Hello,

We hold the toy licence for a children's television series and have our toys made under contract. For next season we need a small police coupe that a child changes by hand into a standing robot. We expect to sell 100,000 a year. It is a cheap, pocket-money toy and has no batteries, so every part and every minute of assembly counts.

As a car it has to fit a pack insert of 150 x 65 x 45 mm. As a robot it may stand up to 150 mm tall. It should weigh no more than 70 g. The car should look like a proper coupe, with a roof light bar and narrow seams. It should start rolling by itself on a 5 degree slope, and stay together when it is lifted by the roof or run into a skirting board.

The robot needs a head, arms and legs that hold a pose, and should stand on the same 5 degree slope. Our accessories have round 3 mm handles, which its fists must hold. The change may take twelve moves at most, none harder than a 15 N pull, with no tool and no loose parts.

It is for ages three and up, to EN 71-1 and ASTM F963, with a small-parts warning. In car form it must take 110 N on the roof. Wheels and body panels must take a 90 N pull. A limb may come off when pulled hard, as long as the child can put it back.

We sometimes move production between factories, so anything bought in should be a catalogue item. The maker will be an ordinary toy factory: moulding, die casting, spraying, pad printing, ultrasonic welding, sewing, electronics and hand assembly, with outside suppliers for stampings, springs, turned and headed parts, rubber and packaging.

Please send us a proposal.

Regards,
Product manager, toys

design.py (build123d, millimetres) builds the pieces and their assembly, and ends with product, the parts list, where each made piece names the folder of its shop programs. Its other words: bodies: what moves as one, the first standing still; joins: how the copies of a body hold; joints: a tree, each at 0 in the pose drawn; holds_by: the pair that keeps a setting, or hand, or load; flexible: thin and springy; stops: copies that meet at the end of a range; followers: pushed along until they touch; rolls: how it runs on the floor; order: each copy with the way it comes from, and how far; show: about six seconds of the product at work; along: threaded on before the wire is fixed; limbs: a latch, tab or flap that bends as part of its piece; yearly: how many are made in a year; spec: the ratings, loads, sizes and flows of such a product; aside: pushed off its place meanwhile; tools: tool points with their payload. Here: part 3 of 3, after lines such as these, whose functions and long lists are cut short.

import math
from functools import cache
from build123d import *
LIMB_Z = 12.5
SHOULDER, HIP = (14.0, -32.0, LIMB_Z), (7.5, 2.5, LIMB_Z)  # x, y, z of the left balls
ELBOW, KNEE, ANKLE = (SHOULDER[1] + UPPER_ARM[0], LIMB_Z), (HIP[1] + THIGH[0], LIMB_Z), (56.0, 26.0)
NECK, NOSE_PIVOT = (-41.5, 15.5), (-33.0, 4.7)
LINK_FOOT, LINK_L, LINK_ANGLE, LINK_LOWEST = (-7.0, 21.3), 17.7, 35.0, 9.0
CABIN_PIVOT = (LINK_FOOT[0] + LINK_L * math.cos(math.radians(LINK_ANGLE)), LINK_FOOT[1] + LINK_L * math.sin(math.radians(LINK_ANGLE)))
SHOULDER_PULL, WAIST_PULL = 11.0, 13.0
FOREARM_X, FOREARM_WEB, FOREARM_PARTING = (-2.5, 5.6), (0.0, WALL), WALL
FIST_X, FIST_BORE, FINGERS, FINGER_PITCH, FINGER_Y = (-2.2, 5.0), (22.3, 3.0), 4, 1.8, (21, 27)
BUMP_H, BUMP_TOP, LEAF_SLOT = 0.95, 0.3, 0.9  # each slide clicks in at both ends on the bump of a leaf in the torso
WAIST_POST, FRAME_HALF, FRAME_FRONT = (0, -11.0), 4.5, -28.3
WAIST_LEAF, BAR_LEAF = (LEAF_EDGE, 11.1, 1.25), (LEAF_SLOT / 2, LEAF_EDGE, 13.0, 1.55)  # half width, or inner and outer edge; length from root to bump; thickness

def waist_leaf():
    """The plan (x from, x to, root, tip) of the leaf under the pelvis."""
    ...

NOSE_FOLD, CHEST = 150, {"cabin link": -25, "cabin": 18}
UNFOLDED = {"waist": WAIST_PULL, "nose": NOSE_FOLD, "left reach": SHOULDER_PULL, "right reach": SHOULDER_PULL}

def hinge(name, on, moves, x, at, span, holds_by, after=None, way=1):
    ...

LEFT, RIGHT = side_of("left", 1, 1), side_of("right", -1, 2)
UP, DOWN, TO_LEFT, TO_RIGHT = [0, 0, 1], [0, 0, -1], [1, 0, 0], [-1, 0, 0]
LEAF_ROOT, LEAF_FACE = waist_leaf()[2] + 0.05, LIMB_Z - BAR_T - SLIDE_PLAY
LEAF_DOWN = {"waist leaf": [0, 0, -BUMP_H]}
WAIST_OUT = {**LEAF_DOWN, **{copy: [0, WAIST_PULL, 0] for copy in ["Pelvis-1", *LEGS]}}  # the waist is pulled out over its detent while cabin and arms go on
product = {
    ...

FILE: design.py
    # The toy has no battery and no drive: a hand moves every axis. Detents hold the slides, and friction holds hinges and balls.
    "joints": [
        {"name": "waist", "type": "slide", "on": "torso", "moves": "pelvis", "at": [0, WAIST_POST[1], LIMB_Z], "axis": [0, 1, 0], "range": [0, WAIST_PULL], "holds_by": ["Pelvis-1", "Torso back-1"]},
        hinge("nose", "torso", "nose", 0, NOSE_PIVOT, [0, NOSE_FOLD], ["Hinge pin-3", "Grille-1"]),
        hinge("neck", "torso", "head", 0, NECK, [0, 90], ["Hinge pin-1", "Head-1"], {"nose": NOSE_FOLD}, -1),
        hinge("cabin link", "torso", "link", 0, LINK_FOOT, [-26, 64], ["Hinge pin-2", "Cabin link-1"], {**UNFOLDED, "cabin": -62}),
        hinge("cabin", "link", "cabin", 0, CABIN_PIVOT, [-110, 19], ["Hinge pin-9", "Cabin link-1"], {**UNFOLDED, "cabin link": CHEST["cabin link"]}),
        *LEFT["joints"], *RIGHT["joints"]],
    "stops": [*({"joint": "waist", "at": at, "between": ["Pelvis-1", "Torso front-1"]} for at in (0, WAIST_PULL)),
              *({"joint": "neck", "at": at, "between": ["Head-1", "Torso front-1"]} for at in (0, 90)),
              {"joint": "nose", "at": 0, "between": ["Grille-1", "Torso front-1"]}, {"joint": "nose", "at": NOSE_FOLD, "between": ["Grille-1", "Torso back-1"]}, *LEFT["stops"], *RIGHT["stops"]],
    "limbs": [{"name": "waist leaf", "of": "Torso back-1", "axis": [-1, 0, 0], "range": [0, 4.6], "at": [0, LEAF_ROOT, LEAF_FACE - WAIST_LEAF[2] / 2],
               "box": [[-WAIST_LEAF[0] - 0.2, LEAF_ROOT, LEAF_FACE - WAIST_LEAF[2] - 0.1], [WAIST_LEAF[0] + 0.2, waist_leaf()[3] + 0.2, LEAF_FACE + BUMP_H + 0.1]]}, LEFT["leaf"], RIGHT["leaf"]],

    "followers": [{"joint": "waist leaf", "between": ["waist leaf", "Pelvis-1"], "toward": -1}, LEFT["follower"], RIGHT["follower"]],
    "tools": [{"on": f"Forearm {side}-1", "at": [s * (SHOULDER[0] + FOREARM_PARTING), ELBOW[0] + FIST_BORE[0], LIMB_Z], "payload_kg": 0} for side, s in (("left", 1), ("right", -1))],
    "rolls": {"along": [0, -1, 0], "wheels": [[f"{side} {end} wheel", f"Wheel-{k + n}"] for end, n in (("front", 0), ("rear", 2)) for side, k in (("left", 1), ("right", 2))]},
    "order": [
        {"put": ["Torso back-1"]}, {"put": ["Shoulder bar-1"], "from": UP, "travel": 10}, {"put": ["Shoulder bar-2"], "from": UP, "travel": 10},
        LEFT["leg"], RIGHT["leg"], {"group": "hips", "steps": [{"put": ["Pelvis-1"]}, {"put": ["@left leg"], "from": TO_LEFT, "travel": 20}, {"put": ["@right leg"], "from": TO_RIGHT, "travel": 20}]},
        {"put": ["@hips"], "path": [[0, WAIST_PULL, 0], [0, 0, 15]], "aside": LEAF_DOWN},
        {"put": ["Torso front-1"], "from": UP, "travel": 15}, {"put": ["Screw-1", "Screw-2", "Screw-3", "Screw-12", "Screw-13"], "from": DOWN, "travel": 15},
        {"put": ["Head-1"], "from": [0, -1, 0], "travel": 12}, {"put": ["Hinge pin-1"], "from": TO_LEFT, "travel": 10},
        {"put": ["Grille-1"], "from": [0, -1, 0], "travel": 25}, {"put": ["Hinge pin-3"], "from": TO_LEFT, "travel": 12}, {"put": ["Hinge pin-4"], "from": TO_RIGHT, "travel": 12},
        {"put": ["Nose left-1"], "from": TO_LEFT, "travel": 30}, {"put": ["Screw-16"], "from": TO_LEFT, "travel": 12},
        {"put": ["Nose right-1"], "from": TO_RIGHT, "travel": 30}, {"put": ["Screw-17"], "from": TO_RIGHT, "travel": 12}, {"put": ["Screw-4", "Screw-5"], "from": DOWN, "travel": 15},
        {"group": "cabin hinge", "steps": [{"put": ["Cabin bracket-1"]}, {"put": ["Cabin link-1"], "from": DOWN, "travel": 10}, {"put": ["Hinge pin-9"], "from": TO_LEFT, "travel": 10}]},
        {"group": "chest", "steps": [{"put": ["Cabin-1"]}, {"put": ["@cabin hinge"], "from": DOWN, "travel": 15}, {"put": ["Screw-14", "Screw-15"], "from": DOWN, "travel": 15}]},
        {"put": ["@chest"], "from": UP, "travel": 20, "aside": WAIST_OUT}, {"put": ["Hinge pin-2"], "from": TO_LEFT, "travel": 22},
        *LEFT["arm"], {**LEFT["fit arm"], "aside": WAIST_OUT}, *RIGHT["arm"], {**RIGHT["fit arm"], "aside": WAIST_OUT},
        {"put": ["Wheel-1"], "from": TO_LEFT, "travel": 10}, {"put": ["Wheel pin-1"], "from": TO_LEFT, "travel": 15},
        {"put": ["Wheel-2"], "from": TO_RIGHT, "travel": 10}, {"put": ["Wheel pin-2"], "from": TO_RIGHT, "travel": 15}],
    "show": [
        {"move": {"roll": 60}, "seconds": 0.8},
        {"move": {"waist": WAIST_PULL, "nose": NOSE_FOLD}, "seconds": 1.2},
        {"move": {"neck": 90, "left reach": SHOULDER_PULL, "right reach": SHOULDER_PULL, "left ankle": 90, "right ankle": 90}, "seconds": 1},
        {"move": {**CHEST, "left hip.turn": -10, "right hip.turn": 10}, "seconds": 0.8},
        {"move": {"left shoulder.lean": -100, "left elbow": 60, "right elbow": 40, "right hip.lean": -30, "right knee": 55, "left hip.lean": 15}, "seconds": 1},
        {"move": {"left shoulder.lean": 0, "left elbow": 20, "right shoulder.lean": -100, "right elbow": 60, "left hip.lean": -30, "left knee": 55, "right hip.lean": 15, "right knee": 0}, "seconds": 1},
        {"move": {"right shoulder.lean": 0, "right elbow": 20, "left hip.lean": 0, "left knee": 0, "right hip.lean": 0}, "seconds": 0.6},
        {"move": {"left shoulder.turn": -20, "right shoulder.turn": 20}, "seconds": 0.4}],
    "spec": {"grams": 62.9, "size": [None, 130, None]},
}
